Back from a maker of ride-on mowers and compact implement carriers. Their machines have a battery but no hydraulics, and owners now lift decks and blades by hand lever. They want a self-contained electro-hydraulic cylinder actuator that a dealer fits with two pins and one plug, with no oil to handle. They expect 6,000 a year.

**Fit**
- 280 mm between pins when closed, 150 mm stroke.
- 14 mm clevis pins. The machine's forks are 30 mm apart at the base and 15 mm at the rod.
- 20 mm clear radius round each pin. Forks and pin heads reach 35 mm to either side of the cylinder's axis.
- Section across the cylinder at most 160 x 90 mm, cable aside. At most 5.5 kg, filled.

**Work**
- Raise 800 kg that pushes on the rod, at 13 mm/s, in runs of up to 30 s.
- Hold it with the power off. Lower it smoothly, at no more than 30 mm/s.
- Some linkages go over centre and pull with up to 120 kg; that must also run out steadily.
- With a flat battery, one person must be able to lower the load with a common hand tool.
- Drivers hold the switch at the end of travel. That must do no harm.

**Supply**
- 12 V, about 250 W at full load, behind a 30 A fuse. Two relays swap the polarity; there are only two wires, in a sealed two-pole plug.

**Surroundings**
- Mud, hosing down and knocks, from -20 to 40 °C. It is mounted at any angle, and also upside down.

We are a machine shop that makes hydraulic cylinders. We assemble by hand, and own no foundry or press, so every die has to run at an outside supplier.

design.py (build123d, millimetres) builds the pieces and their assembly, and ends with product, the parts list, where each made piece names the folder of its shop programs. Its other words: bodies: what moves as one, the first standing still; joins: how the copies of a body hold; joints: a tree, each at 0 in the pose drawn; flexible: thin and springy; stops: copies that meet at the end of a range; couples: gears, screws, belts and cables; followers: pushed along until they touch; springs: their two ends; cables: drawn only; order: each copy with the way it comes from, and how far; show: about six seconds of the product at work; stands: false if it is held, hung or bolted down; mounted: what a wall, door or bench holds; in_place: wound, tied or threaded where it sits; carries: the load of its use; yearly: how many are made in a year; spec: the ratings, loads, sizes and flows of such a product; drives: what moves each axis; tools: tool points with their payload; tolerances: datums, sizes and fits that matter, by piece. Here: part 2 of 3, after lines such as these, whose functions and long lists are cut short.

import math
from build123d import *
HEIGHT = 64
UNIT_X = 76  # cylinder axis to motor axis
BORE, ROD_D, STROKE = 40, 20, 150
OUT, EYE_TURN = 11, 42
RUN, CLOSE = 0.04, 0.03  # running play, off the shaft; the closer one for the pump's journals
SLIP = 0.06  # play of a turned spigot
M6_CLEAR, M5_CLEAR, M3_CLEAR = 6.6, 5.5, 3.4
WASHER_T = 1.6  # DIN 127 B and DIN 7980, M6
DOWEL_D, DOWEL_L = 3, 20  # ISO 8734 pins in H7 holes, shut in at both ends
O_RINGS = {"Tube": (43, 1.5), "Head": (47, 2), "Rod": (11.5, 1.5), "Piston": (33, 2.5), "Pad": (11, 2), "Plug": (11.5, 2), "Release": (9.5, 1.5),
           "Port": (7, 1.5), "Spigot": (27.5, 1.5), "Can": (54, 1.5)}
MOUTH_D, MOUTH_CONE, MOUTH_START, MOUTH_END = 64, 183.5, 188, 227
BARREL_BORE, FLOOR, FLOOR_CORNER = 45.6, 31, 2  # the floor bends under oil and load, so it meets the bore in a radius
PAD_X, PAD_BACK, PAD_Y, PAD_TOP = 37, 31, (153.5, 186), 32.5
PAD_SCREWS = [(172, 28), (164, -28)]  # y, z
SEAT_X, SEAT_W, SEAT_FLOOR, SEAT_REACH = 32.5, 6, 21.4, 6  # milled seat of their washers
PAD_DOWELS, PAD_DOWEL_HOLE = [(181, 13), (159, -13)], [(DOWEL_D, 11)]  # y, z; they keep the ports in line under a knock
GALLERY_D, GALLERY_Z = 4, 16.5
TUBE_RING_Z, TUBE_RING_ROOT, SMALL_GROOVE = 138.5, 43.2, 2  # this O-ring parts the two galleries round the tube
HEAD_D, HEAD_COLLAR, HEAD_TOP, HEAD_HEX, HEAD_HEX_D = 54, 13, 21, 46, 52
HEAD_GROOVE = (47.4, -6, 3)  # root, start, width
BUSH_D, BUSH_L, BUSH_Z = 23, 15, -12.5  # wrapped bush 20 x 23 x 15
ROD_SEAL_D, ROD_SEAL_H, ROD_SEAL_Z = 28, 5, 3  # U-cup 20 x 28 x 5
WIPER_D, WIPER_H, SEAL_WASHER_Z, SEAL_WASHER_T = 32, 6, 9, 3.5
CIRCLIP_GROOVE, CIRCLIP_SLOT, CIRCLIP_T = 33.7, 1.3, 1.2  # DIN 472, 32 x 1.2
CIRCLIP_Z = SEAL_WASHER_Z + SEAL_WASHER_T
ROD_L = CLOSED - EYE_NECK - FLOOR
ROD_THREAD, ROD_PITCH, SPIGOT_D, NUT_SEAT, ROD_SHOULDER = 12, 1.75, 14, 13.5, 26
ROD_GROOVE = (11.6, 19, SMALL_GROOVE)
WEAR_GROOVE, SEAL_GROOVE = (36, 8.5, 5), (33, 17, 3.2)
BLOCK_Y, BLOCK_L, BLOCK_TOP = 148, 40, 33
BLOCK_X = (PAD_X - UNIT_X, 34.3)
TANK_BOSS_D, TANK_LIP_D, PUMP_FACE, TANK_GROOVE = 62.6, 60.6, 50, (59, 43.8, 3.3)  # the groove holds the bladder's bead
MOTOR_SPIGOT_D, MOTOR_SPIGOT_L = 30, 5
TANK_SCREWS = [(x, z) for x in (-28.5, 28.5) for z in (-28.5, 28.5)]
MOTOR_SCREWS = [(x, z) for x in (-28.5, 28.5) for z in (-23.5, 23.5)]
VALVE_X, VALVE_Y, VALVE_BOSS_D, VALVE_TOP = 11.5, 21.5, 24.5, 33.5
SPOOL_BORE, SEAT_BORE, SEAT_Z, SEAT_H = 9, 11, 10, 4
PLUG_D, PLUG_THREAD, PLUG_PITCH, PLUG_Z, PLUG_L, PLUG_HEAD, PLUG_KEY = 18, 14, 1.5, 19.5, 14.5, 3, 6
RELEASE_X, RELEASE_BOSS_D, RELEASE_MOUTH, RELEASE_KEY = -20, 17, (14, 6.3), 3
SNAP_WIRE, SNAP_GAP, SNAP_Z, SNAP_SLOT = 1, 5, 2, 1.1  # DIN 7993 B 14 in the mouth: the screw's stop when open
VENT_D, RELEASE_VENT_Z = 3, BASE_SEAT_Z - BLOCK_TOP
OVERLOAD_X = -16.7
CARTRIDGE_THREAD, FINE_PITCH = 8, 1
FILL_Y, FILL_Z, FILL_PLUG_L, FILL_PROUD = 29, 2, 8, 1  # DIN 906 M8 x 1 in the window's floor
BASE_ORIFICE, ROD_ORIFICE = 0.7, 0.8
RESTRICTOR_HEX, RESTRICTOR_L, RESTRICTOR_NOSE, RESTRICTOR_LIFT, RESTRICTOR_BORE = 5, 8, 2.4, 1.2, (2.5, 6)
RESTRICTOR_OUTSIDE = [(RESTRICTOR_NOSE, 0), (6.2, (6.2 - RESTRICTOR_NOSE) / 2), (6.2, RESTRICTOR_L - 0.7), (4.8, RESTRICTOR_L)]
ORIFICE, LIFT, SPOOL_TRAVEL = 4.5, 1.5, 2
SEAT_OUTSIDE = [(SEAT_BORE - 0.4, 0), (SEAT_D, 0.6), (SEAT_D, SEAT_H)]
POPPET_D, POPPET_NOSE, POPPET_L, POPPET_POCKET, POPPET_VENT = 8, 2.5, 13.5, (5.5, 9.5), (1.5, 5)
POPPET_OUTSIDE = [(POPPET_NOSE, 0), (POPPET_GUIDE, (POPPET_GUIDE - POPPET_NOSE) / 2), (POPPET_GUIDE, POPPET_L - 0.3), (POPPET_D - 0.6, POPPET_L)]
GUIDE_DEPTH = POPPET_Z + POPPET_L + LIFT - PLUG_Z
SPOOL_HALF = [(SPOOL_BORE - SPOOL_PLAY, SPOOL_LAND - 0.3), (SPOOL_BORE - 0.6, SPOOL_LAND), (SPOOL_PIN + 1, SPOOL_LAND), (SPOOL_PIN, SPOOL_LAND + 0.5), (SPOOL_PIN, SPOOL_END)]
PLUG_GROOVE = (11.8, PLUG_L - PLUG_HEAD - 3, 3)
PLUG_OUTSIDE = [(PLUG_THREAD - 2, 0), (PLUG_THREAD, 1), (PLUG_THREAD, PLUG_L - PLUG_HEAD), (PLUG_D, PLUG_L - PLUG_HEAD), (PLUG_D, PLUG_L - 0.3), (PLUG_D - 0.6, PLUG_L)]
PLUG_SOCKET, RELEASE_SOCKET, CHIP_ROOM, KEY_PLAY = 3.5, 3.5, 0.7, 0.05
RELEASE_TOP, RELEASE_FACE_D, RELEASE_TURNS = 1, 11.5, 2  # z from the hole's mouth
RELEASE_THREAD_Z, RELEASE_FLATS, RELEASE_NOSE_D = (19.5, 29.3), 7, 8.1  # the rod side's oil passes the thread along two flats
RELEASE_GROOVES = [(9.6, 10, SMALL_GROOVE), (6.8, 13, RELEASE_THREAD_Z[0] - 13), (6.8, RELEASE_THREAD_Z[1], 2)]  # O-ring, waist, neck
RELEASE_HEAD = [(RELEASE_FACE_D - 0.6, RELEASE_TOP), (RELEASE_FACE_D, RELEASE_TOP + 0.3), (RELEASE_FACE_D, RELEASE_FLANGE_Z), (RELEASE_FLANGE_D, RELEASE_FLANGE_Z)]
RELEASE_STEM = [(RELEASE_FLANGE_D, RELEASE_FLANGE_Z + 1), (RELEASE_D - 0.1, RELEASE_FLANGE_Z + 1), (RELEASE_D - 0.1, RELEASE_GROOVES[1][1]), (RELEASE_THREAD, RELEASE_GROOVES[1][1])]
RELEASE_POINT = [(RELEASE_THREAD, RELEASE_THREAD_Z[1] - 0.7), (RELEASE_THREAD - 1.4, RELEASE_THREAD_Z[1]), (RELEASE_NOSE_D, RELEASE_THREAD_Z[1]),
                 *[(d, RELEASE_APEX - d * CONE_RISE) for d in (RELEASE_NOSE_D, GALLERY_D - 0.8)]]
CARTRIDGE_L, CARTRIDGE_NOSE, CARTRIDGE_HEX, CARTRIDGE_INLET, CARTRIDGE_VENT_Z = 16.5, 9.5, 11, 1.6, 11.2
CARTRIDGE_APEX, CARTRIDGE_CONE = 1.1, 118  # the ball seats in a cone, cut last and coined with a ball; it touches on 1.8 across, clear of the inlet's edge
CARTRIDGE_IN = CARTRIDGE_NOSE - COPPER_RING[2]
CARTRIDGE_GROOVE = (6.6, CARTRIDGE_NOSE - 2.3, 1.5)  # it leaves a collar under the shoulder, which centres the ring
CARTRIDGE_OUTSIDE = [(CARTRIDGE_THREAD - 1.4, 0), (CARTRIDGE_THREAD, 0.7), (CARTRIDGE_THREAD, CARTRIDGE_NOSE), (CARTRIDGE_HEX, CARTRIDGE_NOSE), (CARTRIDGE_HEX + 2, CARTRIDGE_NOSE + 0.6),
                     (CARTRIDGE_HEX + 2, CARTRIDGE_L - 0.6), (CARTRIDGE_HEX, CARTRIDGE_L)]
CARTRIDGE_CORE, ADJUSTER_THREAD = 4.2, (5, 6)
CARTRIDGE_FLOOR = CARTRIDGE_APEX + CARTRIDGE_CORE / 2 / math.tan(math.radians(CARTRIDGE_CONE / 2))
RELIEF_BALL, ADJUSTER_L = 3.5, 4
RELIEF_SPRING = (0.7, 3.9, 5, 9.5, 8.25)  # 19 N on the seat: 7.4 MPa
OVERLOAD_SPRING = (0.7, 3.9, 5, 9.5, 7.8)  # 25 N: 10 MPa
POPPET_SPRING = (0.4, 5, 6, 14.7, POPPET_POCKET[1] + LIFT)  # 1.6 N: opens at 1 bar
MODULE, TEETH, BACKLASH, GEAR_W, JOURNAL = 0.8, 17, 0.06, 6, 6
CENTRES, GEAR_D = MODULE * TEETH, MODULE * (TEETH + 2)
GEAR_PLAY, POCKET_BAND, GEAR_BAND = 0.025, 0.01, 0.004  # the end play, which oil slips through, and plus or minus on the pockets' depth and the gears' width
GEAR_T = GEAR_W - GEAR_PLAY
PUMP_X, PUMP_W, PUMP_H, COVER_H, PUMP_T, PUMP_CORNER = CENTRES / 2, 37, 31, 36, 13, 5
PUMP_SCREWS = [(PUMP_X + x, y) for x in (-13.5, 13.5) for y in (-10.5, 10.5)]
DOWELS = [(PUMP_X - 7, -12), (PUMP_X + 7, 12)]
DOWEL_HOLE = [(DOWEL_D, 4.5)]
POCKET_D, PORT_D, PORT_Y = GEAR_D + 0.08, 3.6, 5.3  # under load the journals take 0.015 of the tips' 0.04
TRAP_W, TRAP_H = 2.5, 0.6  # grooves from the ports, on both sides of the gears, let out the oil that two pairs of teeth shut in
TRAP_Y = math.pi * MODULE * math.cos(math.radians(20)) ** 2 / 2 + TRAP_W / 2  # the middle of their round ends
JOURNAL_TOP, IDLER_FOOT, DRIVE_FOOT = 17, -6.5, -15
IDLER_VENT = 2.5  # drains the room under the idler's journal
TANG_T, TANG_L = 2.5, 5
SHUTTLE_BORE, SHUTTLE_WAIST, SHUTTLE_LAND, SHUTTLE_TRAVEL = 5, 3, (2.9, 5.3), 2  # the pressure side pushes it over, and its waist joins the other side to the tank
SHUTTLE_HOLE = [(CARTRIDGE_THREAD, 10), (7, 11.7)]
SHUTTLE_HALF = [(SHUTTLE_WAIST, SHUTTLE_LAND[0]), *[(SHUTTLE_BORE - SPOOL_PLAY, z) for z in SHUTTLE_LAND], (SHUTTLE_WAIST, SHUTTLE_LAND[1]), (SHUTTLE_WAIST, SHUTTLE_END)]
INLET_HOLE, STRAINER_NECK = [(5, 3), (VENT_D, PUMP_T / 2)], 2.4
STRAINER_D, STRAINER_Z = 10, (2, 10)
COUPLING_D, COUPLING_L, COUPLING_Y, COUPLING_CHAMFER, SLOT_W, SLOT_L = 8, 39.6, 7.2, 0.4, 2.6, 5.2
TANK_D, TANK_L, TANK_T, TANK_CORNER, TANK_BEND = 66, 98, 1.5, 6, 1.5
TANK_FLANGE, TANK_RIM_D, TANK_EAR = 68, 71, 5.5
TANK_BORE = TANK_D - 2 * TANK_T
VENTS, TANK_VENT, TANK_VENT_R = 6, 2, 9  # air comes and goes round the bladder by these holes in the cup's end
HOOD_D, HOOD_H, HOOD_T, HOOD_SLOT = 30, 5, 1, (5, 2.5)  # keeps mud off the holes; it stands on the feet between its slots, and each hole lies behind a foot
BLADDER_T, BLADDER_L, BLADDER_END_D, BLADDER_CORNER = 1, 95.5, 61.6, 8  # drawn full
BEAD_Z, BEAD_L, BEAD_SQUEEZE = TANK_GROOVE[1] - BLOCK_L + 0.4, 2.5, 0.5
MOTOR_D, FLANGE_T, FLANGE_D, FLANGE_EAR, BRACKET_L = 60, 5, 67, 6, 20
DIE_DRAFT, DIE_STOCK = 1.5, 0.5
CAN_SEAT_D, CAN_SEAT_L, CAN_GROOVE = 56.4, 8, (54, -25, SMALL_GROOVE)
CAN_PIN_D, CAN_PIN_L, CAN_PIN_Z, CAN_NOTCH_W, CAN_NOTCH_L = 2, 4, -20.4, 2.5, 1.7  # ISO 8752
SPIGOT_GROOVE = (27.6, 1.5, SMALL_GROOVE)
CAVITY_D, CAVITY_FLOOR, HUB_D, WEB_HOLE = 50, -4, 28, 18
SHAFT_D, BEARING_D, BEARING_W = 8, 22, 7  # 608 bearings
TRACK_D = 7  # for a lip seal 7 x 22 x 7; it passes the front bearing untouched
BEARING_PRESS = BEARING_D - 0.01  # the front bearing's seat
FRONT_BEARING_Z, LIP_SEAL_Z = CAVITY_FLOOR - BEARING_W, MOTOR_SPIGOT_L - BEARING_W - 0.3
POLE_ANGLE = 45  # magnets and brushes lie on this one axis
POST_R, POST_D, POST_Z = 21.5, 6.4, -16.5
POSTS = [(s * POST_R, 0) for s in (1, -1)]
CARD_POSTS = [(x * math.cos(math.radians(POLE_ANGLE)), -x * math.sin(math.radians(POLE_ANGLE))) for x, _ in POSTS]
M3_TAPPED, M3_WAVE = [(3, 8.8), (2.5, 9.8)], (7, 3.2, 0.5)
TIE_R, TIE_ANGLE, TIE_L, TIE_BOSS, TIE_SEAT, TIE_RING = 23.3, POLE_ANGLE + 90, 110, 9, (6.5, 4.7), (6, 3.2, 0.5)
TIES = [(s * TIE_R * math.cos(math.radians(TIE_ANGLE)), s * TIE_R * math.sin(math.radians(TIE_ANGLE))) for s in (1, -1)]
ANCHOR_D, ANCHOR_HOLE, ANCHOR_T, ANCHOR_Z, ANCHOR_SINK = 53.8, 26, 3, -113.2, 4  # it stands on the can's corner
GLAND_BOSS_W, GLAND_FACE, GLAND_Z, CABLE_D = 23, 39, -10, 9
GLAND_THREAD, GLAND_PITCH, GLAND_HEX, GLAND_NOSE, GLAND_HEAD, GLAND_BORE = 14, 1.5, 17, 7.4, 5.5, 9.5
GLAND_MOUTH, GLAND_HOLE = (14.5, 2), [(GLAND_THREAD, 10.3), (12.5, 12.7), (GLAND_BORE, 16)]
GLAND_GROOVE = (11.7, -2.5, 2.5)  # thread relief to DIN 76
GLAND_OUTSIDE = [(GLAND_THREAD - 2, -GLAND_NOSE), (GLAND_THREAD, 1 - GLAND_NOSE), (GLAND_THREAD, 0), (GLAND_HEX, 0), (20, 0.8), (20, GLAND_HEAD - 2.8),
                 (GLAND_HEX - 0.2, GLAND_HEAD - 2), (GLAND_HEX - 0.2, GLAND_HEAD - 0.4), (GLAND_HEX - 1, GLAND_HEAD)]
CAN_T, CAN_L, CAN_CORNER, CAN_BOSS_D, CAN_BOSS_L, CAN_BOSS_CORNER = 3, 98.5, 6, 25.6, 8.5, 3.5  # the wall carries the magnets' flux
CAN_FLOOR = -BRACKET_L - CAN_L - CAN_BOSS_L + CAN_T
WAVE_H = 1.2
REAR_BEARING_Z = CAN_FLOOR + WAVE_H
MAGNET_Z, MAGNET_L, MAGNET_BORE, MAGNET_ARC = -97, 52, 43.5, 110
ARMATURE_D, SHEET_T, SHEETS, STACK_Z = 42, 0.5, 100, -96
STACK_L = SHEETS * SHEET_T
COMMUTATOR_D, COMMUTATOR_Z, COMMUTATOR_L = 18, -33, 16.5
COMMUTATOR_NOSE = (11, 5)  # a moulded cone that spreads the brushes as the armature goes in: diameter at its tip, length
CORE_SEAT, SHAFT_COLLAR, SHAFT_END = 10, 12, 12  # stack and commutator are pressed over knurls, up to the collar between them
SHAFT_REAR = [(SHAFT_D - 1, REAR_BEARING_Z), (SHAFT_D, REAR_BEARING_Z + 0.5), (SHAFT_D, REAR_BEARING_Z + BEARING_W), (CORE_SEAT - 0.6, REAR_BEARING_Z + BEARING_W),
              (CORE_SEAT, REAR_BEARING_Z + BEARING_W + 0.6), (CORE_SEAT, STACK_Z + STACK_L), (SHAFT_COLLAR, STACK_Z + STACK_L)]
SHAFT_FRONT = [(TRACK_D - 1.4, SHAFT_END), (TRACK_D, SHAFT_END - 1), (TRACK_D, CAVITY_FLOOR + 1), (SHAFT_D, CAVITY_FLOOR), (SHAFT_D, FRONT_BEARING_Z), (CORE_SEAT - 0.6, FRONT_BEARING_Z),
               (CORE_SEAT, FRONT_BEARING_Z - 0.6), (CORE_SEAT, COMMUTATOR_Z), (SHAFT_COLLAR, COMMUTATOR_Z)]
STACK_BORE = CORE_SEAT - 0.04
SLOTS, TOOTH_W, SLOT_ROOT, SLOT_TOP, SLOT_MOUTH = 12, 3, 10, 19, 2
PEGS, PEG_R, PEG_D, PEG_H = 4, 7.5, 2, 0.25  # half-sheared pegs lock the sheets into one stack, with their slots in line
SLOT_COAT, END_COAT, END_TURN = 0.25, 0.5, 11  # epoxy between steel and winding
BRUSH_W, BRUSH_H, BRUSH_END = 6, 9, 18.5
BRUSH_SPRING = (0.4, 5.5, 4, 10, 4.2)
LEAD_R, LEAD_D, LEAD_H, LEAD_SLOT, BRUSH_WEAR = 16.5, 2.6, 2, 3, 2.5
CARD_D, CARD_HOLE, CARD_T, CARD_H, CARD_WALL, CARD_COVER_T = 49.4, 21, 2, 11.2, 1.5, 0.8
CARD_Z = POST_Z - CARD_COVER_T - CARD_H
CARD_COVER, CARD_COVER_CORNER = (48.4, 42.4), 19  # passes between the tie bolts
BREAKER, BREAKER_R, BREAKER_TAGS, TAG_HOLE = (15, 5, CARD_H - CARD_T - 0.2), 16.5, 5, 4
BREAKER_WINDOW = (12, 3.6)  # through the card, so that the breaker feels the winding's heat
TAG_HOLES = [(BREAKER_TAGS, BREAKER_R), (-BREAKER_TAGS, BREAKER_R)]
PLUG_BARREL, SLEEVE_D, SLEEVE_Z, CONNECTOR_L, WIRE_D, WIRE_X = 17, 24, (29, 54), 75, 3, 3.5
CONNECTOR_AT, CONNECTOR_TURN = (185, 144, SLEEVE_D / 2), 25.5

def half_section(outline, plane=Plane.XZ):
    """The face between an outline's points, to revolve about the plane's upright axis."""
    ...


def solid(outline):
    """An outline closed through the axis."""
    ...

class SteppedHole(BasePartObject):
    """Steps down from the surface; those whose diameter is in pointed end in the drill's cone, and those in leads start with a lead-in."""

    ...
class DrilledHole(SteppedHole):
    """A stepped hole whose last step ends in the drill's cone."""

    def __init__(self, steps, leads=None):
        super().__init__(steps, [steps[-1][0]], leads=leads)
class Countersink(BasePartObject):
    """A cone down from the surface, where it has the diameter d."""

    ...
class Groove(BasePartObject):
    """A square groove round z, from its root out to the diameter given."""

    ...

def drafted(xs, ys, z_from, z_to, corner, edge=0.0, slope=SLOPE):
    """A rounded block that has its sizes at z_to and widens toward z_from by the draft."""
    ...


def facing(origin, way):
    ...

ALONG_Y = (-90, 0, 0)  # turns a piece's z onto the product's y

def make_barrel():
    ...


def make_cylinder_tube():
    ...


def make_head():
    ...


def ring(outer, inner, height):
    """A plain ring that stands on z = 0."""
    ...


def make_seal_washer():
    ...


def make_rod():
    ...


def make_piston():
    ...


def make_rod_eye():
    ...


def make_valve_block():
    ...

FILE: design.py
def restrictor(orifice):
    with BuildPart() as part:
        revolve(half_section(solid(RESTRICTOR_OUTSIDE)), axis=Axis.Z)
        extrude(hexagon(RESTRICTOR_HEX, Plane.XY), amount=RESTRICTOR_L, mode=Mode.INTERSECT)
        with Locations((0, 0, RESTRICTOR_L)):
            SteppedHole([RESTRICTOR_BORE, (orifice, RESTRICTOR_L)], RESTRICTOR_BORE[:1])
    return part.part


def make_base_restrictor():
    return restrictor(BASE_ORIFICE)


def make_rod_restrictor():
    return restrictor(ROD_ORIFICE)


def make_valve_seat():
    with BuildPart() as seat:
        revolve(half_section([(ORIFICE, 0), *SEAT_OUTSIDE, (ORIFICE, SEAT_H)]), axis=Axis.Z)
    return seat.part


def make_poppet():
    with BuildPart() as poppet:
        revolve(half_section(solid(POPPET_OUTSIDE)), axis=Axis.Z)
        with Locations((0, 0, POPPET_L)):
            SteppedHole([POPPET_POCKET])
        with Locations(facing((0, 0, POPPET_VENT[1]), (1, 0, 0))):
            Hole(POPPET_VENT[0] / 2, POPPET_D)
    return poppet.part


def make_pilot_spool():
    with BuildPart() as spool:
        revolve(half_section(solid([(d, -z) for d, z in reversed(SPOOL_HALF)] + SPOOL_HALF)), axis=Axis.Z)
    return spool.part


def hexagon(across, plane):
    with BuildSketch(plane) as sketch:
        RegularPolygon(across / 2, 6, major_radius=False)
    return sketch.sketch


def make_valve_plug():
    with BuildPart() as plug:
        revolve(half_section(solid(PLUG_OUTSIDE)), axis=Axis.Z)
        Groove(*PLUG_GROOVE)
        with Locations(facing((0, 0, 0), (0, 0, -1))):
            SteppedHole([(POPPET_D, GUIDE_DEPTH)])
        with Locations((0, 0, PLUG_L)):
            SteppedHole([(PLUG_KEY, PLUG_SOCKET + CHIP_ROOM)])
        extrude(hexagon(PLUG_KEY + KEY_PLAY, Plane.XY.offset(PLUG_L)), amount=-PLUG_SOCKET, mode=Mode.SUBTRACT)
    return plug.part


def make_release_screw():
    with BuildPart() as screw:
        revolve(half_section(solid(RELEASE_HEAD + RELEASE_STEM + RELEASE_POINT)), axis=Axis.Z)
        for groove in RELEASE_GROOVES:
            Groove(*groove)
        extrude(tang_cut(RELEASE_THREAD_Z[0], RELEASE_FLATS), amount=RELEASE_THREAD_Z[1] - RELEASE_THREAD_Z[0], mode=Mode.SUBTRACT)
        with Locations(facing((0, 0, RELEASE_TOP), (0, 0, -1))):
            DrilledHole([(RELEASE_KEY, RELEASE_SOCKET + CHIP_ROOM)])
        extrude(hexagon(RELEASE_KEY + KEY_PLAY, Plane.XY.offset(RELEASE_TOP)), amount=RELEASE_SOCKET, mode=Mode.SUBTRACT)
    return screw.part


def make_relief_body():
    with BuildPart() as body:
        revolve(half_section(solid(CARTRIDGE_OUTSIDE)), axis=Axis.Z)
        extrude(hexagon(CARTRIDGE_HEX, Plane.XY), amount=CARTRIDGE_L, mode=Mode.INTERSECT)
        Groove(*CARTRIDGE_GROOVE)
        with Locations((0, 0, CARTRIDGE_L)):
            SteppedHole([ADJUSTER_THREAD, (CARTRIDGE_CORE, CARTRIDGE_L - CARTRIDGE_FLOOR), (CARTRIDGE_INLET, CARTRIDGE_L)])
        with Locations((0, 0, CARTRIDGE_FLOOR)):
            Countersink(CARTRIDGE_CORE, CARTRIDGE_CONE)
        with Locations(facing((0, 0, CARTRIDGE_VENT_Z), (0, 1, 0))):
            Hole(CARTRIDGE_INLET / 2, CARTRIDGE_HEX)
    return body.part


def coil(wire, outer, _coils, _free, fitted):
    return ring(outer, outer - 2 * wire, fitted)


def make_poppet_spring():
    return coil(*POPPET_SPRING)


def make_relief_spring():
    return coil(*RELIEF_SPRING)


def make_overload_spring():
    return coil(*OVERLOAD_SPRING)


def make_brush_spring():
    return coil(*BRUSH_SPRING)


# ================================================================ pump
def pump_plate(height):
    """The outline of body or cover, with the holes of their screws."""
    with BuildSketch() as plate:
        with Locations((PUMP_X, 0)):
            RectangleRounded(PUMP_W, height, PUMP_CORNER)
        with Locations(*PUMP_SCREWS):
            Circle(M5_CLEAR / 2, mode=Mode.SUBTRACT)
    return plate.sketch


def trap_grooves(z):
    with BuildSketch(Plane.XY.offset(z)) as grooves:
        with Locations(*[(PUMP_X, side * (TRAP_Y + PORT_Y) / 2) for side in (1, -1)]):
            SlotCenterToCenter(PORT_Y - TRAP_Y, TRAP_W, rotation=90)
    return grooves.sketch


def make_pump_body():
    with BuildPart() as body:
        extrude(pump_plate(PUMP_H), amount=PUMP_T)
        with Locations((0, 0, PUMP_T), (CENTRES, 0, PUMP_T)):
            SteppedHole([(POCKET_D, GEAR_W), (JOURNAL, PUMP_T)])
        with Locations(*[(PUMP_X, side * PORT_Y, PUMP_T) for side in (1, -1)]):
            Hole(PORT_D / 2)
        extrude(trap_grooves(PUMP_T), amount=-GEAR_W - TRAP_H, mode=Mode.SUBTRACT)
        with Locations(*[(x, y, PUMP_T) for x, y in DOWELS]):
            Hole(DOWEL_D / 2)
    return body.part


def make_pump_cover():
    with BuildPart() as cover:
        extrude(pump_plate(COVER_H), amount=PUMP_T)
        with Locations((0, 0, PUMP_T), (CENTRES, 0, PUMP_T)):
            Hole(JOURNAL / 2)
        with Locations(*[facing((PUMP_X, side * COVER_H / 2, PUMP_T / 2), (0, side, 0)) for side in (1, -1)]):
            SteppedHole([*SHUTTLE_HOLE, (SHUTTLE_BORE, COVER_H / 2)], (7,))
        with Locations(*[facing((PUMP_X, side * PORT_Y, 0), (0, 0, -1)) for side in (1, -1)]):
            DrilledHole([(VENT_D, PUMP_T / 2 - 1)])
        extrude(trap_grooves(0), amount=TRAP_H, mode=Mode.SUBTRACT)
        with Locations(*[facing((x, y, 0), (0, 0, -1)) for x, y in DOWELS]):
            DrilledHole(DOWEL_HOLE)
        with Locations((PUMP_X, 0, PUMP_T)):
            DrilledHole(INLET_HOLE)
    return cover.part


def gear_teeth():
    """Involute teeth of 20 degrees; one points along x."""
    pitch_r, root_r, tip_r = CENTRES / 2, CENTRES / 2 - 1.25 * MODULE, GEAR_D / 2
    base_r = pitch_r * math.cos(math.radians(20))
    involute = lambda r: math.tan(math.acos(base_r / r)) - math.acos(base_r / r)
    half = lambda r: (math.pi * MODULE / 2 - BACKLASH) / CENTRES + involute(pitch_r) - involute(max(r, base_r))
    polar = lambda r, a: (r * math.cos(a), r * math.sin(a))
    flank, step = (base_r, pitch_r, (pitch_r + tip_r) / 2, tip_r), 2 * math.pi / TEETH
    with BuildSketch() as teeth:
        with BuildLine():
            for a in (k * step for k in range(TEETH)):
                for way in (-1, 1):
                    Line(polar(root_r, a + way * half(root_r)), polar(base_r, a + way * half(base_r)))
                    Spline(*[polar(r, a + way * half(r)) for r in flank])
                ThreePointArc(*[polar(tip_r, a + way * half(tip_r)) for way in (-1, 0, 1)])
                ThreePointArc(polar(root_r, a + half(root_r)), polar(root_r, a + step / 2), polar(root_r, a + step - half(root_r)))
        make_face()
    return teeth.sketch


def journals(foot):
    d = JOURNAL - CLOSE
    return [(d - 0.6, foot), (d, foot + 0.3), (d, JOURNAL_TOP - 0.3), (d - 0.6, JOURNAL_TOP)]


def tang_cut(z, across=TANG_T):
    """What is milled away to leave two flats."""
    with BuildSketch(Plane.XY.offset(z)) as sketch:
        Rectangle(12, 12)
        Rectangle(12, across, mode=Mode.SUBTRACT)
    return sketch.sketch


def make_idler_gear():
    with BuildPart() as gear:
        extrude(gear_teeth(), amount=GEAR_T)
        revolve(half_section(solid(journals(IDLER_FOOT))), axis=Axis.Z)
        Hole(IDLER_VENT / 2)
    return gear.part


def make_drive_gear():
    with BuildPart() as gear:
        extrude(gear_teeth(), amount=GEAR_T)
        revolve(half_section(solid(journals(DRIVE_FOOT))), axis=Axis.Z)
        extrude(tang_cut(DRIVE_FOOT), amount=TANG_L, mode=Mode.SUBTRACT)
    return gear.part


def make_coupling():
    with BuildPart() as coupling:
        Cylinder(COUPLING_D / 2, COUPLING_L, align=(Align.CENTER, Align.CENTER, Align.MIN))
        chamfer(coupling.edges().filter_by(GeomType.CIRCLE), COUPLING_CHAMFER)
        with Locations((0, 0, 0), (0, 0, COUPLING_L)):
            Box(2 * COUPLING_D, SLOT_W, 2 * SLOT_L, mode=Mode.SUBTRACT)
    return coupling.part


def make_shuttle_spool():
    with BuildPart() as spool:
        revolve(half_section(solid([(d, -z) for d, z in reversed(SHUTTLE_HALF)] + SHUTTLE_HALF)), axis=Axis.Z)
    return spool.part


# ================================================================ tank
def tank_skins(rim):
    """Inner and outer skin of the drawn cup, from a flange of that diameter."""
    return ([(rim, 0), (TANK_BORE, 0, TANK_BEND + TANK_T), (TANK_BORE, TANK_L - TANK_T, TANK_CORNER - TANK_T), (0, TANK_L - TANK_T)],
            [(rim, TANK_T), (TANK_D, TANK_T, TANK_BEND), (TANK_D, TANK_L, TANK_CORNER), (0, TANK_L)])


def make_tank():
    inner, outer = tank_skins(100)
    with BuildPart() as tank:
        revolve(half_section(inner + outer[::-1]), axis=Axis.Z)
        with BuildSketch():
            RectangleRounded(TANK_FLANGE, TANK_FLANGE, TANK_EAR)
            Circle(TANK_RIM_D / 2)
            with Locations(*TANK_SCREWS):
                Circle(M6_CLEAR / 2, mode=Mode.SUBTRACT)
        extrude(amount=TANK_L, mode=Mode.INTERSECT)
        with Locations((0, 0, TANK_L)), PolarLocations(TANK_VENT_R, VENTS, 180 / VENTS):
            Hole(TANK_VENT / 2, TANK_T)
    return tank.part


def make_breather_hood():
    """A shallow pressed dish, open toward the cup's end."""
    bore, roof = HOOD_D - 2 * HOOD_T, HOOD_H - HOOD_T
    with BuildPart() as hood:
        revolve(half_section([(bore, 0), (bore, roof, 1), (0, roof), (0, HOOD_H), (HOOD_D, HOOD_H, 1 + HOOD_T), (HOOD_D, 0)]), axis=Axis.Z)
        with PolarLocations(HOOD_D / 2, VENTS):
            Box(4 * HOOD_T, HOOD_SLOT[0], 2 * HOOD_SLOT[1], mode=Mode.SUBTRACT)
    return hood.part


def bladder_skins():
    """Inner and outer skin of the bladder, from the end face of its bead."""
    bore, crown, back, wall = TANK_GROOVE[0] - BEAD_SQUEEZE, TANK_BORE + BEAD_SQUEEZE, BEAD_Z + BEAD_L, 2 * BLADDER_T
    spigot_end = PUMP_FACE - BLOCK_L
    return ([(bore + 1.2, BEAD_Z), (bore, BEAD_Z + 0.7, 0.6), (bore, back, 0.9), (TANK_LIP_D, back), (TANK_LIP_D, spigot_end),
             (BLADDER_END_D - wall, BLADDER_L - BLADDER_T, BLADDER_CORNER - BLADDER_T), (0, BLADDER_L - BLADDER_T)],
            [(crown - 1.2, BEAD_Z), (crown, BEAD_Z + 0.7, 0.6), (crown, back - 0.7, 0.6), (TANK_LIP_D + wall, back + 0.2), (TANK_LIP_D + wall, spigot_end),
             (BLADDER_END_D, BLADDER_L, BLADDER_CORNER), (0, BLADDER_L)])


def make_bladder():
    inner, outer = bladder_skins()
    with BuildPart() as bladder:
        revolve(half_section(inner + outer[::-1]), axis=Axis.Z)
    return bladder.part


# ================================================================ motor
BRACKET_END = -BRACKET_L - CAN_SEAT_L
BRACKET_SPIGOT = [(MOTOR_SPIGOT_D - SLIP, 0), (MOTOR_SPIGOT_D - SLIP, MOTOR_SPIGOT_L - 0.6), (MOTOR_SPIGOT_D - 0.8, MOTOR_SPIGOT_L)]
BRACKET_SEAL_BORE = [(BEARING_D + 0.6, MOTOR_SPIGOT_L), (BEARING_D, MOTOR_SPIGOT_L - 0.8), (BEARING_D, LIP_SEAL_Z), (WEB_HOLE, LIP_SEAL_Z)]
BRACKET_BEARING_BORE = [(WEB_HOLE, CAVITY_FLOOR), (BEARING_PRESS, CAVITY_FLOOR), (BEARING_PRESS, FRONT_BEARING_Z + 0.5), (BEARING_D + 0.6, FRONT_BEARING_Z)]
BRACKET_CAN_SEAT = [(CAN_SEAT_D - 0.6, BRACKET_END), (CAN_SEAT_D - SLIP, BRACKET_END + 0.8), (CAN_SEAT_D - SLIP, -BRACKET_L)]
# the can's mouth is wider than its O-ring as far as the notch reaches
CAN_MOUTH = [(CAN_SEAT_D + 0.8, -BRACKET_L), (CAN_SEAT_D + 0.7, -BRACKET_L - CAN_NOTCH_L), (CAN_SEAT_D, -BRACKET_L - CAN_NOTCH_L - 1), (CAN_SEAT_D, BRACKET_END - 0.5),
             (MOTOR_D - 2 * CAN_T - 1, BRACKET_END - 1.5)]

def bracket_casting():
    """The end bracket as die cast, parted at the flange's face; the cable's boss points along y."""
    lean = math.tan(math.radians(DIE_DRAFT))
    end, top = BRACKET_END - DIE_STOCK, MOTOR_SPIGOT_L + DIE_STOCK
    with BuildPart() as casting:
        with BuildSketch(Plane.XY.offset(DIE_STOCK)) as flange:
            RectangleRounded(2 * (MOTOR_SCREWS[-1][0] + FLANGE_EAR), 2 * (MOTOR_SCREWS[-1][1] + FLANGE_EAR), FLANGE_EAR)
            Circle(FLANGE_D / 2)
            fillet([v for v in flange.vertices() if abs(math.hypot(v.X, v.Y) - FLANGE_D / 2) < 0.01 and abs(v.X) < FLANGE_D / 3], 40)
        extrude(amount=-FLANGE_T - DIE_STOCK, taper=DIE_DRAFT)
        fillet(casting.edges().group_by(Axis.Z)[0], 0.8)
        revolve(half_section([(0, top), (MOTOR_SPIGOT_D + 1, top), (MOTOR_SPIGOT_D + 1.4, 0), (MOTOR_D + 0.6, 0), (MOTOR_D + 0.6, -FLANGE_T), (MOTOR_D, -BRACKET_L - DIE_STOCK),
                              (CAN_SEAT_D + 1.4, -BRACKET_L - DIE_STOCK), (CAN_SEAT_D + 1, end), (0, end)]), axis=Axis.Z)
        with BuildSketch(Plane.XZ.offset(-CAVITY_D / 2 + 5)):
            with BuildLine():
                flank = Line((GLAND_BOSS_W / 2 + (DIE_STOCK - GLAND_Z) * lean, DIE_STOCK), (GLAND_BOSS_W / 2, GLAND_Z + 1.2))
                arc = TangentArc(flank @ 1, (-GLAND_BOSS_W / 2, GLAND_Z + 1.2), tangent=flank % 1)
                Polyline(arc @ 1, (-(flank @ 0).X, DIE_STOCK), flank @ 0)
            make_face()
        extrude(amount=-(GLAND_FACE + 2 - CAVITY_D / 2 + 5))
        split(bisect_by=Plane(origin=(0, GLAND_FACE + DIE_STOCK + 0.3, GLAND_Z), z_dir=(0, 1, -lean)), keep=Keep.BOTTOM)
        # the room for the brush gear, round the bearing's hub, and the cored bores
        hub_end = FRONT_BEARING_Z - DIE_STOCK
        revolve(half_section([(CAVITY_D + 0.8, end), (CAVITY_D - 0.5, CAVITY_FLOOR, 1.5), (HUB_D + 0.6, CAVITY_FLOOR, 1.5), (HUB_D, hub_end), (BEARING_D - 0.8, hub_end),
                              (BEARING_D - 1.4, CAVITY_FLOOR - DIE_STOCK), (WEB_HOLE - 1, CAVITY_FLOOR - DIE_STOCK), (WEB_HOLE - 1.3, LIP_SEAL_Z + DIE_STOCK), (BEARING_D - 1.4, LIP_SEAL_Z + DIE_STOCK),
                              (BEARING_D - 0.8, top), (0, top), (0, end)]), axis=Axis.Z, mode=Mode.SUBTRACT)
        with BuildSketch(Plane.XY.offset(CAVITY_FLOOR + 1)):
            with PolarLocations(POST_R + 1.5, 2):
                SlotCenterToCenter(3, POST_D + 0.8)
            with PolarLocations(TIE_R + 0.8, 2, TIE_ANGLE):
                SlotCenterToCenter(1.6, TIE_BOSS)
        extrude(amount=POST_Z - CAVITY_FLOOR - 1, taper=DIE_DRAFT)
    return casting.part


def make_motor_bracket():
    with BuildPart() as bracket:
        add(bracket_casting())
        revolve(half_section([(120, 0), *BRACKET_SPIGOT, *BRACKET_SEAL_BORE, *BRACKET_BEARING_BORE, (HUB_D + 1, FRONT_BEARING_Z), (HUB_D + 1, BRACKET_END), *BRACKET_CAN_SEAT,
                              (120, -BRACKET_L), (120, BRACKET_END - 3), (0, BRACKET_END - 3), (0, 9), (120, 9)]), axis=Axis.Z, mode=Mode.SUBTRACT)
        Groove(*SPIGOT_GROOVE)
        Groove(*CAN_GROOVE)
        split(bisect_by=Plane.XZ.offset(-GLAND_FACE), keep=Keep.TOP)
        with Locations(*MOTOR_SCREWS):
            SteppedHole([(M6_CLEAR, FLANGE_T + 1)])
        with Locations(*[facing((x, y, POST_Z), (0, 0, -1)) for x, y in POSTS]):
            DrilledHole(M3_TAPPED)
        with Locations(*TIES):
            SteppedHole([TIE_SEAT, (M3_CLEAR, -POST_Z)])
        with Locations(facing((0, GLAND_FACE, GLAND_Z), (0, 1, 0))):
            SteppedHole([GLAND_MOUTH, *GLAND_HOLE])
        with Locations(facing((-MOTOR_D / 2, 0, CAN_PIN_Z), (-1, 0, 0))):
            SteppedHole([(CAN_PIN_D, CAN_PIN_L)], above=1)
    return bracket.part


def can_skins(mouth):
    """Inner and outer skin of the drawn can, from a mouth at that height."""
    end, t = -BRACKET_L - CAN_L, CAN_T
    return ([(MOTOR_D - 2 * t, mouth), (MOTOR_D - 2 * t, end + t, CAN_CORNER - t), (CAN_BOSS_D - 2 * t, end + t, 1 + t), (CAN_BOSS_D - 2 * t, CAN_FLOOR, CAN_BOSS_CORNER - t), (0, CAN_FLOOR)],
            [(MOTOR_D, mouth), (MOTOR_D, end, CAN_CORNER), (CAN_BOSS_D, end, 1), (CAN_BOSS_D, CAN_FLOOR - t, CAN_BOSS_CORNER), (0, CAN_FLOOR - t)])


def make_motor_can():
    inner, outer = can_skins(-BRACKET_L)
    with BuildPart() as can:
        revolve(half_section(inner + outer[::-1]), axis=Axis.Z)
        revolve(half_section(solid([*CAN_MOUTH, (BEARING_D, CAN_MOUTH[-1][1]), (BEARING_D, CAN_FLOOR)])), axis=Axis.Z, mode=Mode.SUBTRACT)
        with Locations((-MOTOR_D / 2, 0, -BRACKET_L)):
            Box(3 * CAN_T, CAN_NOTCH_W, 2 * CAN_NOTCH_L, mode=Mode.SUBTRACT)
    return can.part


def make_anchor_plate():
    with BuildPart() as plate:
        with BuildSketch():
            Circle(ANCHOR_D / 2)
            Circle(ANCHOR_HOLE / 2, mode=Mode.SUBTRACT)
            with Locations(*TIES):
                Circle(M3_TAPPED[0][0] / 2, mode=Mode.SUBTRACT)
        extrude(amount=ANCHOR_T)
        with Locations(*[(x, y, ANCHOR_T) for x, y in TIES]):
            Countersink(ANCHOR_SINK)
    return plate.part


def make_motor_shaft():
    with BuildPart() as shaft:
        revolve(half_section(solid(SHAFT_REAR + SHAFT_FRONT[::-1])), axis=Axis.Z)
        extrude(tang_cut(SHAFT_END - TANG_L), amount=TANG_L, mode=Mode.SUBTRACT)
    return shaft.part


def slot_outline(inset=0.0):
    """Corners of the winding slot that lies along x, between teeth with parallel sides."""
    a = math.pi / SLOTS
    half = lambda r: r * math.tan(a) - (TOOTH_W / 2 + inset) / math.cos(a)
    return [(r, way * half(r)) for r, way in ((SLOT_ROOT + inset, -1), (SLOT_TOP - inset, -1), (SLOT_TOP - inset, 1), (SLOT_ROOT + inset, 1))]


def slot_punch(inset=0.0):
    """The slot with its mouth, which runs out past the rim."""
    root_low, top_low, top_high, root_high = slot_outline(inset)
    neck, out, lip = SLOT_TOP + 0.8 - inset, ARMATURE_D / 2 + 0.5, SLOT_MOUTH / 2 - inset
    return [root_low, top_low, (neck, -lip), (out, -lip), (out, lip), (neck, lip), top_high, root_high]


def slotted_disc(d, inset=0.0, z=0.0):
    with BuildSketch(Plane.XY.offset(z)) as disc:
        Circle(d / 2)
        with PolarLocations(0, SLOTS):
            Polygon(*slot_punch(inset), align=None, mode=Mode.SUBTRACT)
    return disc.sketch


def make_lamination():
    with BuildPart() as lamination:
        extrude(slotted_disc(ARMATURE_D), amount=SHEET_T)
        Hole(STACK_BORE / 2)
        with PolarLocations(PEG_R, PEGS):
            Cylinder(PEG_D / 2, SHEET_T + PEG_H, align=(Align.CENTER, Align.CENTER, Align.MIN))
            Cylinder(PEG_D / 2, 2 * PEG_H, mode=Mode.SUBTRACT)
    return lamination.part


BRUSH_BOX_END = BRUSH_END + BRUSH_SPRING[4]


def make_brush_card():
    """A plate with two brush channels along x, a pocket for the breaker and two screw posts, all open to the cover."""
    lean, play = math.tan(math.radians(0.6)), 0.15
    box_y, length, thick = BRUSH_W / 2 + play / 2, BREAKER[0] / 2 + play, BREAKER[1] / 2 + play
    with BuildPart() as card:
        with BuildSketch():
            Circle(CARD_D / 2)
            with PolarLocations(TIE_R + 2, 2, TIE_ANGLE - POLE_ANGLE):
                SlotCenterToCenter(4, M3_CLEAR + 1, mode=Mode.SUBTRACT)
        extrude(amount=CARD_T)
        for side in (1, -1):
            add(drafted((side * (CARD_HOLE / 2 + 0.2), side * (BRUSH_BOX_END + CARD_WALL - 0.1)), (-box_y - CARD_WALL, box_y + CARD_WALL), CARD_T, CARD_H, 0.6, slope=lean))
            add(drafted((side * 5, side * BRUSH_BOX_END), (-box_y, box_y), CARD_H, CARD_T, 0.3, slope=lean), mode=Mode.SUBTRACT)
        add(drafted((-length - CARD_WALL, length + CARD_WALL), (BREAKER_R - thick - CARD_WALL, BREAKER_R + thick + CARD_WALL), CARD_T, CARD_H, 1.6, slope=lean))
        add(drafted((-length, length), (BREAKER_R - thick, BREAKER_R + thick), CARD_H, CARD_T, 0.3, slope=lean), mode=Mode.SUBTRACT)
        add(drafted((-BREAKER_WINDOW[0] / 2, BREAKER_WINDOW[0] / 2), (BREAKER_R - BREAKER_WINDOW[1] / 2, BREAKER_R + BREAKER_WINDOW[1] / 2), CARD_T, 0, 1, slope=lean), mode=Mode.SUBTRACT)
        with Locations(*[(x, y, CARD_T) for x, y in CARD_POSTS]):
            Cone(POST_D / 2 - 0.1, POST_D / 2 - 0.2, CARD_H - CARD_T, align=(Align.CENTER, Align.CENTER, Align.MIN))
        with Locations(*CARD_POSTS):
            Cone(M3_CLEAR / 2 - 0.1, M3_CLEAR / 2, CARD_H, align=(Align.CENTER, Align.CENTER, Align.MIN), mode=Mode.SUBTRACT)
        Cylinder(CARD_HOLE / 2, 2 * CARD_T, mode=Mode.SUBTRACT)
    return card.part


def make_card_cover():
    with BuildPart() as cover:
        with BuildSketch():
            RectangleRounded(*CARD_COVER, CARD_COVER_CORNER)
            Circle(CARD_HOLE / 2, mode=Mode.SUBTRACT)
            with PolarLocations(LEAD_R - BRUSH_WEAR / 2, 2):
                SlotCenterToCenter(BRUSH_WEAR, LEAD_SLOT, mode=Mode.SUBTRACT)
            with Locations(*CARD_POSTS):
                Circle(M3_CLEAR / 2, mode=Mode.SUBTRACT)
            with Locations(*TAG_HOLES):
                Circle(TAG_HOLE / 2, mode=Mode.SUBTRACT)
        extrude(amount=CARD_COVER_T)
    return cover.part


def make_gland_nut():
    with BuildPart() as nut:
        revolve(half_section(solid(GLAND_OUTSIDE)), axis=Axis.Z)
        extrude(hexagon(GLAND_HEX, Plane.XY), amount=GLAND_NOSE + 1, both=True, mode=Mode.INTERSECT)
        Groove(*GLAND_GROOVE)
        Hole(GLAND_BORE / 2, GLAND_NOSE + GLAND_HEAD)
    return nut.part


# ================================================================ bought parts
def cap_screw(d, length, low=False):
    """ISO 4762, or DIN 7984 with its low head; the M6 heads are knurled."""
    head, high, key = (10, 4, 4) if low else {3: (5.5, 3, 2.5), 5: (8.5, 5, 4), 6: (10, 6, 5)}[d]
    with BuildPart() as screw:
        revolve(half_section(solid([(0.8 * d, -length), (d, 0.1 * d - length), (d, 0), (head, 0), (head, 0.9 * high), (0.9 * head, high)])), axis=Axis.Z)
        extrude(hexagon(key, Plane.XY.offset(high)), amount=-0.55 * high, mode=Mode.SUBTRACT)
        if d == 6:
            with BuildSketch(Plane.XY.offset(0.8)), PolarLocations(head / 2, 30):
                Rectangle(0.3, 0.3, rotation=45)
            extrude(amount=high, mode=Mode.SUBTRACT)
    return screw.part


def make_fill_plug():
    """DIN 906, M8 x 1; the thread tapers 1:16."""
    with BuildPart() as plug:
        with Locations((0, 0, -FILL_PLUG_L / 2)):
            Cone(CARTRIDGE_THREAD / 2 - FILL_PLUG_L / 64, CARTRIDGE_THREAD / 2 + FILL_PLUG_L / 64, FILL_PLUG_L)
        chamfer(plug.edges().filter_by(GeomType.CIRCLE), 0.6)
        extrude(hexagon(4, Plane.XY), amount=-4, mode=Mode.SUBTRACT)
    return plug.part


def make_snap_ring():
    gap = 2 * math.degrees(math.asin(SNAP_GAP / RELEASE_MOUTH[0]))
    with BuildPart() as snap:
        Torus(RELEASE_MOUTH[0] / 2, SNAP_WIRE / 2, major_angle=360 - gap, align=None)
    return snap.part


def make_can_pin():
    with BuildPart() as pin:
        add(ring(CAN_PIN_D, CAN_PIN_D - 0.8, CAN_PIN_L))
        with Locations((0, CAN_PIN_D / 2, CAN_PIN_L / 2)):
            Box(0.25, CAN_PIN_D, CAN_PIN_L, mode=Mode.SUBTRACT)
    return pin.part


def make_adjuster():
    """ISO 4026, M5."""
    with BuildPart() as screw:
        revolve(half_section(solid([(3.8, -ADJUSTER_L), (5, 0.6 - ADJUSTER_L), (5, 0)])), axis=Axis.Z)
        extrude(hexagon(2.5, Plane.XY), amount=-2, mode=Mode.SUBTRACT)
    return screw.part


def make_piston_nut():
    """ISO 4032, M12."""
    with BuildPart() as nut:
        revolve(half_section([(12, 0), (17.9, 0), (21, 1.1), (21, 9.7), (17.9, 10.8), (12, 10.8)]), axis=Axis.Z)
        extrude(hexagon(18, Plane.XY), amount=10.8, mode=Mode.INTERSECT)
    return nut.part


def spring_washer(outer):
    with BuildPart() as washer:
        add(ring(outer, 6.1, WASHER_T))
        with Locations(Location((outer / 2, 0, WASHER_T / 2), (30, 0, 0))):
            Box(7, 0.4, 4 * WASHER_T, mode=Mode.SUBTRACT)
    return washer.part


def o_ring(name):
    bore, cord = O_RINGS[name]
    with BuildPart() as part:
        Torus((bore + cord) / 2, cord / 2)
    return part.part


def ball(d):
    with BuildPart() as part:
        Sphere(d / 2)
    return part.part


def make_wear_ring():
    """Cut through at a slant, so that it opens over the piston."""
    width = WEAR_GROOVE[2] - 0.2
    with BuildPart() as band:
        add(ring(BORE - RUN, WEAR_GROOVE[0], width))
        with Locations(Location((BORE / 2, 0, width / 2), (45, 0, 0))):
            Box(10, 1.5, 4 * width, mode=Mode.SUBTRACT)
    return band.part


def turned(outline):
    with BuildPart() as part:
        revolve(half_section(outline), axis=Axis.Z)
    return part.part


def make_dowel():
    return turned(solid([(DOWEL_D - 0.3, 0), (DOWEL_D, 0.5), (DOWEL_D, DOWEL_L - 0.2), (DOWEL_D - 0.4, DOWEL_L)]))


def make_rod_seal():
    """The heel lies on z = 0; the lips open to +z."""
    return turned([(24, 2.8, 0.4), (22.4, ROD_SEAL_H), (21, ROD_SEAL_H), (ROD_D - 0.6, 4.1), (20.4, 2), (20.2, 0), (27.8, 0), (27.6, 2), (ROD_SEAL_D + 0.6, 4.1), (27, ROD_SEAL_H), (25.6, ROD_SEAL_H)])


def make_wiper():
    return turned([(22, 0), (WIPER_D, 0), (WIPER_D, WIPER_H), (26, WIPER_H), (21.5, WIPER_H + 2.5), (ROD_D - 0.4, WIPER_H + 2.5), (22, WIPER_H - 1)])


def make_circlip():
    outer, lug, wide, hole, gap = CIRCLIP_GROOVE / 2, 5.4, 3.2, 2.5, 6.6
    reach, across = outer - lug + hole, gap / 2 + hole
    turn = math.asin(across / reach)
    with BuildPart() as clip:
        with BuildSketch():
            Circle(outer + wide)
            with Locations((0, -0.2 * wide)):
                Circle(outer - 0.8 * wide, mode=Mode.SUBTRACT)
            with Locations(Rot(0, 0, math.degrees(turn)) * Pos(-gap / 4, -outer)):
                Rectangle(2 * hole + gap / 2, 2 * lug)
            mirror(about=Plane.YZ)
            Circle(outer, mode=Mode.INTERSECT)
            Rectangle(gap, 2 * outer, align=(Align.CENTER, Align.MAX), mode=Mode.SUBTRACT)
            with Locations(*[(side * across, -reach * math.cos(turn)) for side in (-1, 1)]):
                Circle(hole / 2, mode=Mode.SUBTRACT)
        extrude(amount=CIRCLIP_T)
    return clip.part


def make_lip_seal():
    """The air side lies on z = 0."""
    return turned([(21, 0), (BEARING_D, 0.7), (BEARING_D, 6.3), (21, BEARING_W), (18.6, BEARING_W), (18, 2), (11.2, 2), (10.5, 3), (12, 4.4), (12, 6.2), (10.2, 6.7), (TRACK_D - 0.4, 5), (9.9, 2), (10, 0)])


def make_wave_washer():
    sheet_t = 0.3
    wave = (WAVE_H - sheet_t) / 2
    rim = lambda r: Edge.make_spline([(r * math.cos(a), r * math.sin(a), wave + wave * math.cos(3 * a)) for a in (math.radians(10 * k) for k in range(36))], periodic=True)
    with BuildPart() as washer:
        extrude(Face.make_surface_from_curves(rim(17.8 / 2), rim(21.6 / 2)), amount=sheet_t, dir=(0, 0, 1))
    return washer.part


def make_strainer():
    """A mesh thimble on a pipe, which is pressed into the pump's inlet; the mesh is drawn as holes."""
    neck, depth, (start, end), wall = INLET_HOLE[0][0] + 0.08, STRAINER_NECK, STRAINER_Z, 0.6
    with BuildPart() as strainer:
        revolve(half_section([(3.6, -depth), (neck, -depth), (neck, 0), (6, 0), (6, start), (STRAINER_D, start), (STRAINER_D, end), (0, end), (0, end - wall),
                              (STRAINER_D - 2 * wall, end - wall), (STRAINER_D - 2 * wall, start + wall), (3.6, start + wall)]), axis=Axis.Z)
        for z in (start + 2.5, end - 2.5):
            with Locations(*[Rot(0, 0, 45 * k) * facing((0, 0, z), (1, 0, 0)) for k in range(4)]):
                Hole(1, STRAINER_D)
    return strainer.part


def make_magnet():
    with BuildPart() as magnet:
        outer = MOTOR_D - 2 * CAN_T - 0.1
        revolve(half_section([(MAGNET_BORE, 0), (outer, 0), (outer, MAGNET_L), (MAGNET_BORE, MAGNET_L)], Plane.XZ.rotated((0, 0, -MAGNET_ARC / 2))), axis=Axis.Z, revolution_arc=MAGNET_ARC)
    return magnet.part


def make_stack_coat():
    """Epoxy powder, fused on the slots and ends of the stack and on the shaft under the end turns."""
    with BuildPart() as coat:
        extrude(slotted_disc(ARMATURE_D - 1, SLOT_COAT, -END_COAT), amount=STACK_L + 2 * END_COAT)
        for d, near, far in ((CORE_SEAT, 0, -END_TURN), (SHAFT_COLLAR, STACK_L, STACK_L + END_TURN)):
            revolve(half_section(solid([(d + 2 * END_COAT, near), (d + 2 * END_COAT, far)])), axis=Axis.Z)
            revolve(half_section(solid([(d, near), (d, far)])), axis=Axis.Z, mode=Mode.SUBTRACT)
        extrude(slotted_disc(ARMATURE_D), amount=STACK_L, mode=Mode.SUBTRACT)
        with Locations((0, 0, STACK_L)), PolarLocations(PEG_R, PEGS):
            Cylinder(PEG_D / 2, 2 * PEG_H, mode=Mode.SUBTRACT)
    return coat.part


def make_winding():
    """Twelve coils that each span six slots, drawn as their sides in the slots and a ring of end turns at each end."""
    with BuildPart() as winding:
        with BuildSketch(Plane.XY.offset(-1)):
            with PolarLocations(0, SLOTS):
                Polygon(*slot_outline(SLOT_COAT), align=None)
        extrude(amount=STACK_L + 2)
        for near, far in ((-END_COAT, -END_TURN), (STACK_L + END_COAT, STACK_L + END_TURN)):
            revolve(half_section([(14, near), (2 * SLOT_TOP + 0.6, near), (2 * SLOT_TOP + 0.6, far, 6), (14, far, 3)]), axis=Axis.Z)
        with BuildSketch(Plane.XY.offset(STACK_L + END_TURN - 1)):  # each coil's leads go to the two bars midway between its sides
            with PolarLocations(COMMUTATOR_D / 2 + 1, SLOTS, 180 / SLOTS):
                Circle(1)
        extrude(amount=COMMUTATOR_Z - STACK_Z - STACK_L - END_TURN + 1)
    return winding.part


def make_commutator():
    tip, end = COMMUTATOR_NOSE[0], COMMUTATOR_L + COMMUTATOR_NOSE[1]
    with BuildPart() as commutator:
        revolve(half_section([(CORE_SEAT, 0), (COMMUTATOR_D + 4, 0), (COMMUTATOR_D + 4, 2.5), (COMMUTATOR_D, 2.5), (COMMUTATOR_D, COMMUTATOR_L), (tip, end), (CORE_SEAT, end)]), axis=Axis.Z)
        with PolarLocations(COMMUTATOR_D / 2 + 1, SLOTS):
            Box(4, 0.5, 2 * end, mode=Mode.SUBTRACT)
    return commutator.part


def make_brush():
    with BuildPart() as brush:
        Box(BRUSH_END, BRUSH_W, BRUSH_H, align=(Align.MIN, Align.CENTER, Align.MIN))
        Cylinder(COMMUTATOR_D / 2, 2 * BRUSH_H, mode=Mode.SUBTRACT)
        Cone(COMMUTATOR_D / 2 + 0.6, COMMUTATOR_D / 2 - 0.1, 1, align=(Align.CENTER, Align.CENTER, Align.MIN), mode=Mode.SUBTRACT)
        with Locations((LEAD_R, 0, BRUSH_H)):
            Cylinder(LEAD_D / 2, LEAD_H, align=(Align.CENTER, Align.CENTER, Align.MIN))
    return brush.part


def make_breaker():
    with BuildPart() as breaker:
        Box(*BREAKER, align=(Align.CENTER, Align.CENTER, Align.MIN))
        fillet(breaker.edges().filter_by(Axis.Z), 1)
        with Locations((BREAKER_TAGS, 0, BREAKER[2]), (-BREAKER_TAGS, 0, BREAKER[2])):
            Box(2.8, 0.8, 4)
    return breaker.part


def connector_fin(high, low):
    """A rib that rises from the barrel toward the sleeve."""
    with BuildSketch(Plane.YZ) as fin:
        Polygon((PLUG_BARREL / 2 - 0.5, high), (PLUG_BARREL / 2 - 0.5, low), (PLUG_BARREL / 2, low), (PLUG_BARREL / 2 + 1.8, high), align=None)
    return fin.sketch


def make_connector_housing():
    """The cable's half: barrel, sleeve, and the bridge that the other half's latch hooks under."""
    start, end = SLEEVE_Z
    with BuildPart() as housing:
        revolve(half_section([(14, 1), (PLUG_BARREL, 1), (PLUG_BARREL, start), (SLEEVE_D, start, 1.5), (SLEEVE_D, end, 0.6), (PLUG_BARREL + 0.4, end), (PLUG_BARREL + 0.4, start + 3),
                              (0, start + 3), (0, 8), (14, 8)]), axis=Axis.Z)
        with Locations((-SLEEVE_D / 2, 0, end - 8)):
            Box(6, 14, 5)
        with Locations((-SLEEVE_D / 2 - 1.05, 0, end - 8)):
            Box(1.9, 9.4, 6, mode=Mode.SUBTRACT)
        with Locations(*[(-SLEEVE_D / 2 + 0.2, side * 2, start + 8) for side in (1, -1)]):
            Box(2, 1, 12)
        with Locations(*[(-SLEEVE_D / 2 + 0.8, side * 5.4, end - 12.5) for side in (1, -1)]):
            Box(3, 1, 4)
        extrude(connector_fin(start + 1, 10), amount=0.5, both=True)
    return housing.part


def make_mating_plug():
    start, end = SLEEVE_Z
    with BuildPart() as plug:
        revolve(half_section([(0, start + 3), (PLUG_BARREL, start + 3), (PLUG_BARREL, CONNECTOR_L - 1), (14, CONNECTOR_L - 1), (14, CONNECTOR_L - 8), (0, CONNECTOR_L - 8)]), axis=Axis.Z)
        with BuildSketch(Plane.XZ):
            tip, back = -SLEEVE_D / 2 - 0.2, -SLEEVE_D / 2 - 1.6
            Polygon((-7, end + 0.5), (tip, end + 0.5), (tip, end - 10), (back, end - 10), (back, end + 2), (-7, end + 4), align=None)
        extrude(amount=4.5, both=True)
        with Locations((back, 0, end - 0.5)):  # the thumb's pad
            Box(1.6, 9, 4)
        extrude(connector_fin(end, CONNECTOR_L - 3), amount=0.5, both=True)
    return plug.part


def make_wire_seal():
    with BuildPart() as seal:
        revolve(half_section(solid([(PLUG_BARREL, 0), (PLUG_BARREL, 1), (14, 1), (14, 8)])), axis=Axis.Z)
        with Locations((WIRE_X, 0), (-WIRE_X, 0)):
            Hole(WIRE_D / 2, 9)
    return seal.part


# ================================================================ places
AXIS_Y = Rot(*ALONG_Y)
FLIP = Rot(180, 0, 0)
BARREL_AT = Pos(0, 0, HEIGHT)
BLOCK_AT = Pos(UNIT_X, BLOCK_Y, HEIGHT)
TUBE_AT = Pos(0, FLOOR, HEIGHT) * AXIS_Y
HEAD_AT = Pos(0, MOUTH_END, HEIGHT) * AXIS_Y
ROD_AT = Pos(0, FLOOR + OUT, HEIGHT) * AXIS_Y * Rot(0, 0, EYE_TURN)
MOTOR_AT = BLOCK_AT * AXIS_Y
TANK_AT = MOTOR_AT * Pos(0, 0, BLOCK_L)
PUMP_AT = MOTOR_AT * Pos(0, 0, PUMP_FACE)
COVER_AT = PUMP_AT * Pos(0, 0, PUMP_T)
GEARS_AT = PUMP_AT * Pos(0, 0, PUMP_T - GEAR_W + GEAR_PLAY / 2)
SHUTTLE_AT = COVER_AT * Pos(PUMP_X, 0, PUMP_T / 2) * Rot(90, 0, 0)
CARD_AT = MOTOR_AT * Pos(0, 0, CARD_Z) * Rot(0, 0, POLE_ANGLE)
GLAND_AT = MOTOR_AT * Pos(0, GLAND_FACE, GLAND_Z) * AXIS_Y
RELEASE_AT = BLOCK_AT * Pos(RELEASE_X, VALVE_Y, -BLOCK_TOP)
PLUG_AT = Pos(*CONNECTOR_AT) * Rot(0, 0, CONNECTOR_TURN) * AXIS_Y
SIDES = (Location(), FLIP)  # the base chamber's valves lie above, the rod chamber's below
VALVES_AT = [BLOCK_AT * Pos(VALVE_X, VALVE_Y, 0) * side for side in SIDES]
RESTRICTORS_AT = [BLOCK_AT * Pos(BLOCK_X[0] + RESTRICTOR_LIFT + RESTRICTOR_L, VALVE_Y, side * GALLERY_Z) * Rot(0, -90, 0) for side in (1, -1)]
RELIEFS_AT = [SHUTTLE_AT * side * Pos(0, 0, COVER_H / 2 - CARTRIDGE_IN) for side in SIDES]
OVERLOADS_AT = [PUMP_AT * Pos(OVERLOAD_X, -side * GALLERY_Z, -CARTRIDGE_IN) for side in (1, -1)]
BRUSHES_AT = [CARD_AT * Rot(0, 0, turn) * Pos(0, 0, CARD_T + 0.1) for turn in (0, 180)]
MOTOR_WASHERS_AT = [MOTOR_AT * Pos(x, y, -FLANGE_T) * FLIP for x, y in MOTOR_SCREWS]
PAD_WASHERS_AT = [BARREL_AT * Pos(SEAT_X, y, z) * Rot(0, -90, 0) for y, z in PAD_SCREWS]
DOWELS_AT = [PUMP_AT * Pos(x, y, (PUMP_T - DOWEL_L) / 2) for x, y in DOWELS] + [BARREL_AT * Pos(PAD_X - DOWEL_L / 2, y, z) * Rot(0, 90, 0) for y, z in PAD_DOWELS]
CARD_WASHERS_AT = [CARD_AT * Pos(x, y, 0) * FLIP for x, y in CARD_POSTS]
TIE_RINGS_AT = [MOTOR_AT * Pos(x, y, -TIE_SEAT[1]) for x, y in TIES]
BEARINGS_AT = [MOTOR_AT * Pos(0, 0, z) for z in (FRONT_BEARING_Z, REAR_BEARING_Z)]


def up(z):
    return Pos(0, 0, z)


def middle(groove):
    return up(groove[1] + groove[2] / 2)


def each(part, places, shift=Location()):
    return [place * shift * part for place in places]


def spot(place, x=0, y=0, z=0):
    """A point of a placed piece, in the product's frame."""
    return [round(v, 2) for v in (place * Pos(x, y, z)).position]


if __name__ == "__main__":
    assembly = Compound(children=[
        BARREL_AT * make_barrel(),  # Barrel-1
        TUBE_AT * make_cylinder_tube(),  # Cylinder tube-1
        TUBE_AT * up(TUBE_RING_Z) * o_ring("Tube"),  # Tube O-ring-1
        HEAD_AT * make_head(),  # Head-1
        HEAD_AT * middle(HEAD_GROOVE) * o_ring("Head"),  # Head O-ring-1
        HEAD_AT * up(BUSH_Z) * ring(BUSH_D, ROD_D, BUSH_L),  # Rod bush-1
        HEAD_AT * up(SEAL_WASHER_Z) * FLIP * make_rod_seal(),  # Rod seal-1
        HEAD_AT * up(SEAL_WASHER_Z) * make_seal_washer(),  # Seal washer-1
        HEAD_AT * up(CIRCLIP_Z + 0.05) * make_circlip(),  # Circlip-1
        HEAD_AT * up(HEAD_TOP - WIPER_H) * make_wiper(),  # Wiper-1
        ROD_AT * make_rod(),  # Rod-1
        ROD_AT * up(ROD_L) * make_rod_eye(),  # Rod eye-1
        ROD_AT * middle(ROD_GROOVE) * o_ring("Rod"),  # Rod O-ring-1
        ROD_AT * make_piston(),  # Piston-1
        ROD_AT * up(WEAR_GROOVE[1] + 0.1) * make_wear_ring(),  # Wear ring-1
        ROD_AT * middle(SEAL_GROOVE) * o_ring("Piston"),  # Piston O-ring-1
        ROD_AT * up(SEAL_GROOVE[1] + 0.1) * ring(BORE, BORE - 3, SEAL_GROOVE[2] - 0.2),  # Piston seal-1
        ROD_AT * up(NUT_SEAT) * FLIP * make_piston_nut(),  # Piston nut-1
        BLOCK_AT * make_valve_block(),  # Valve block-1
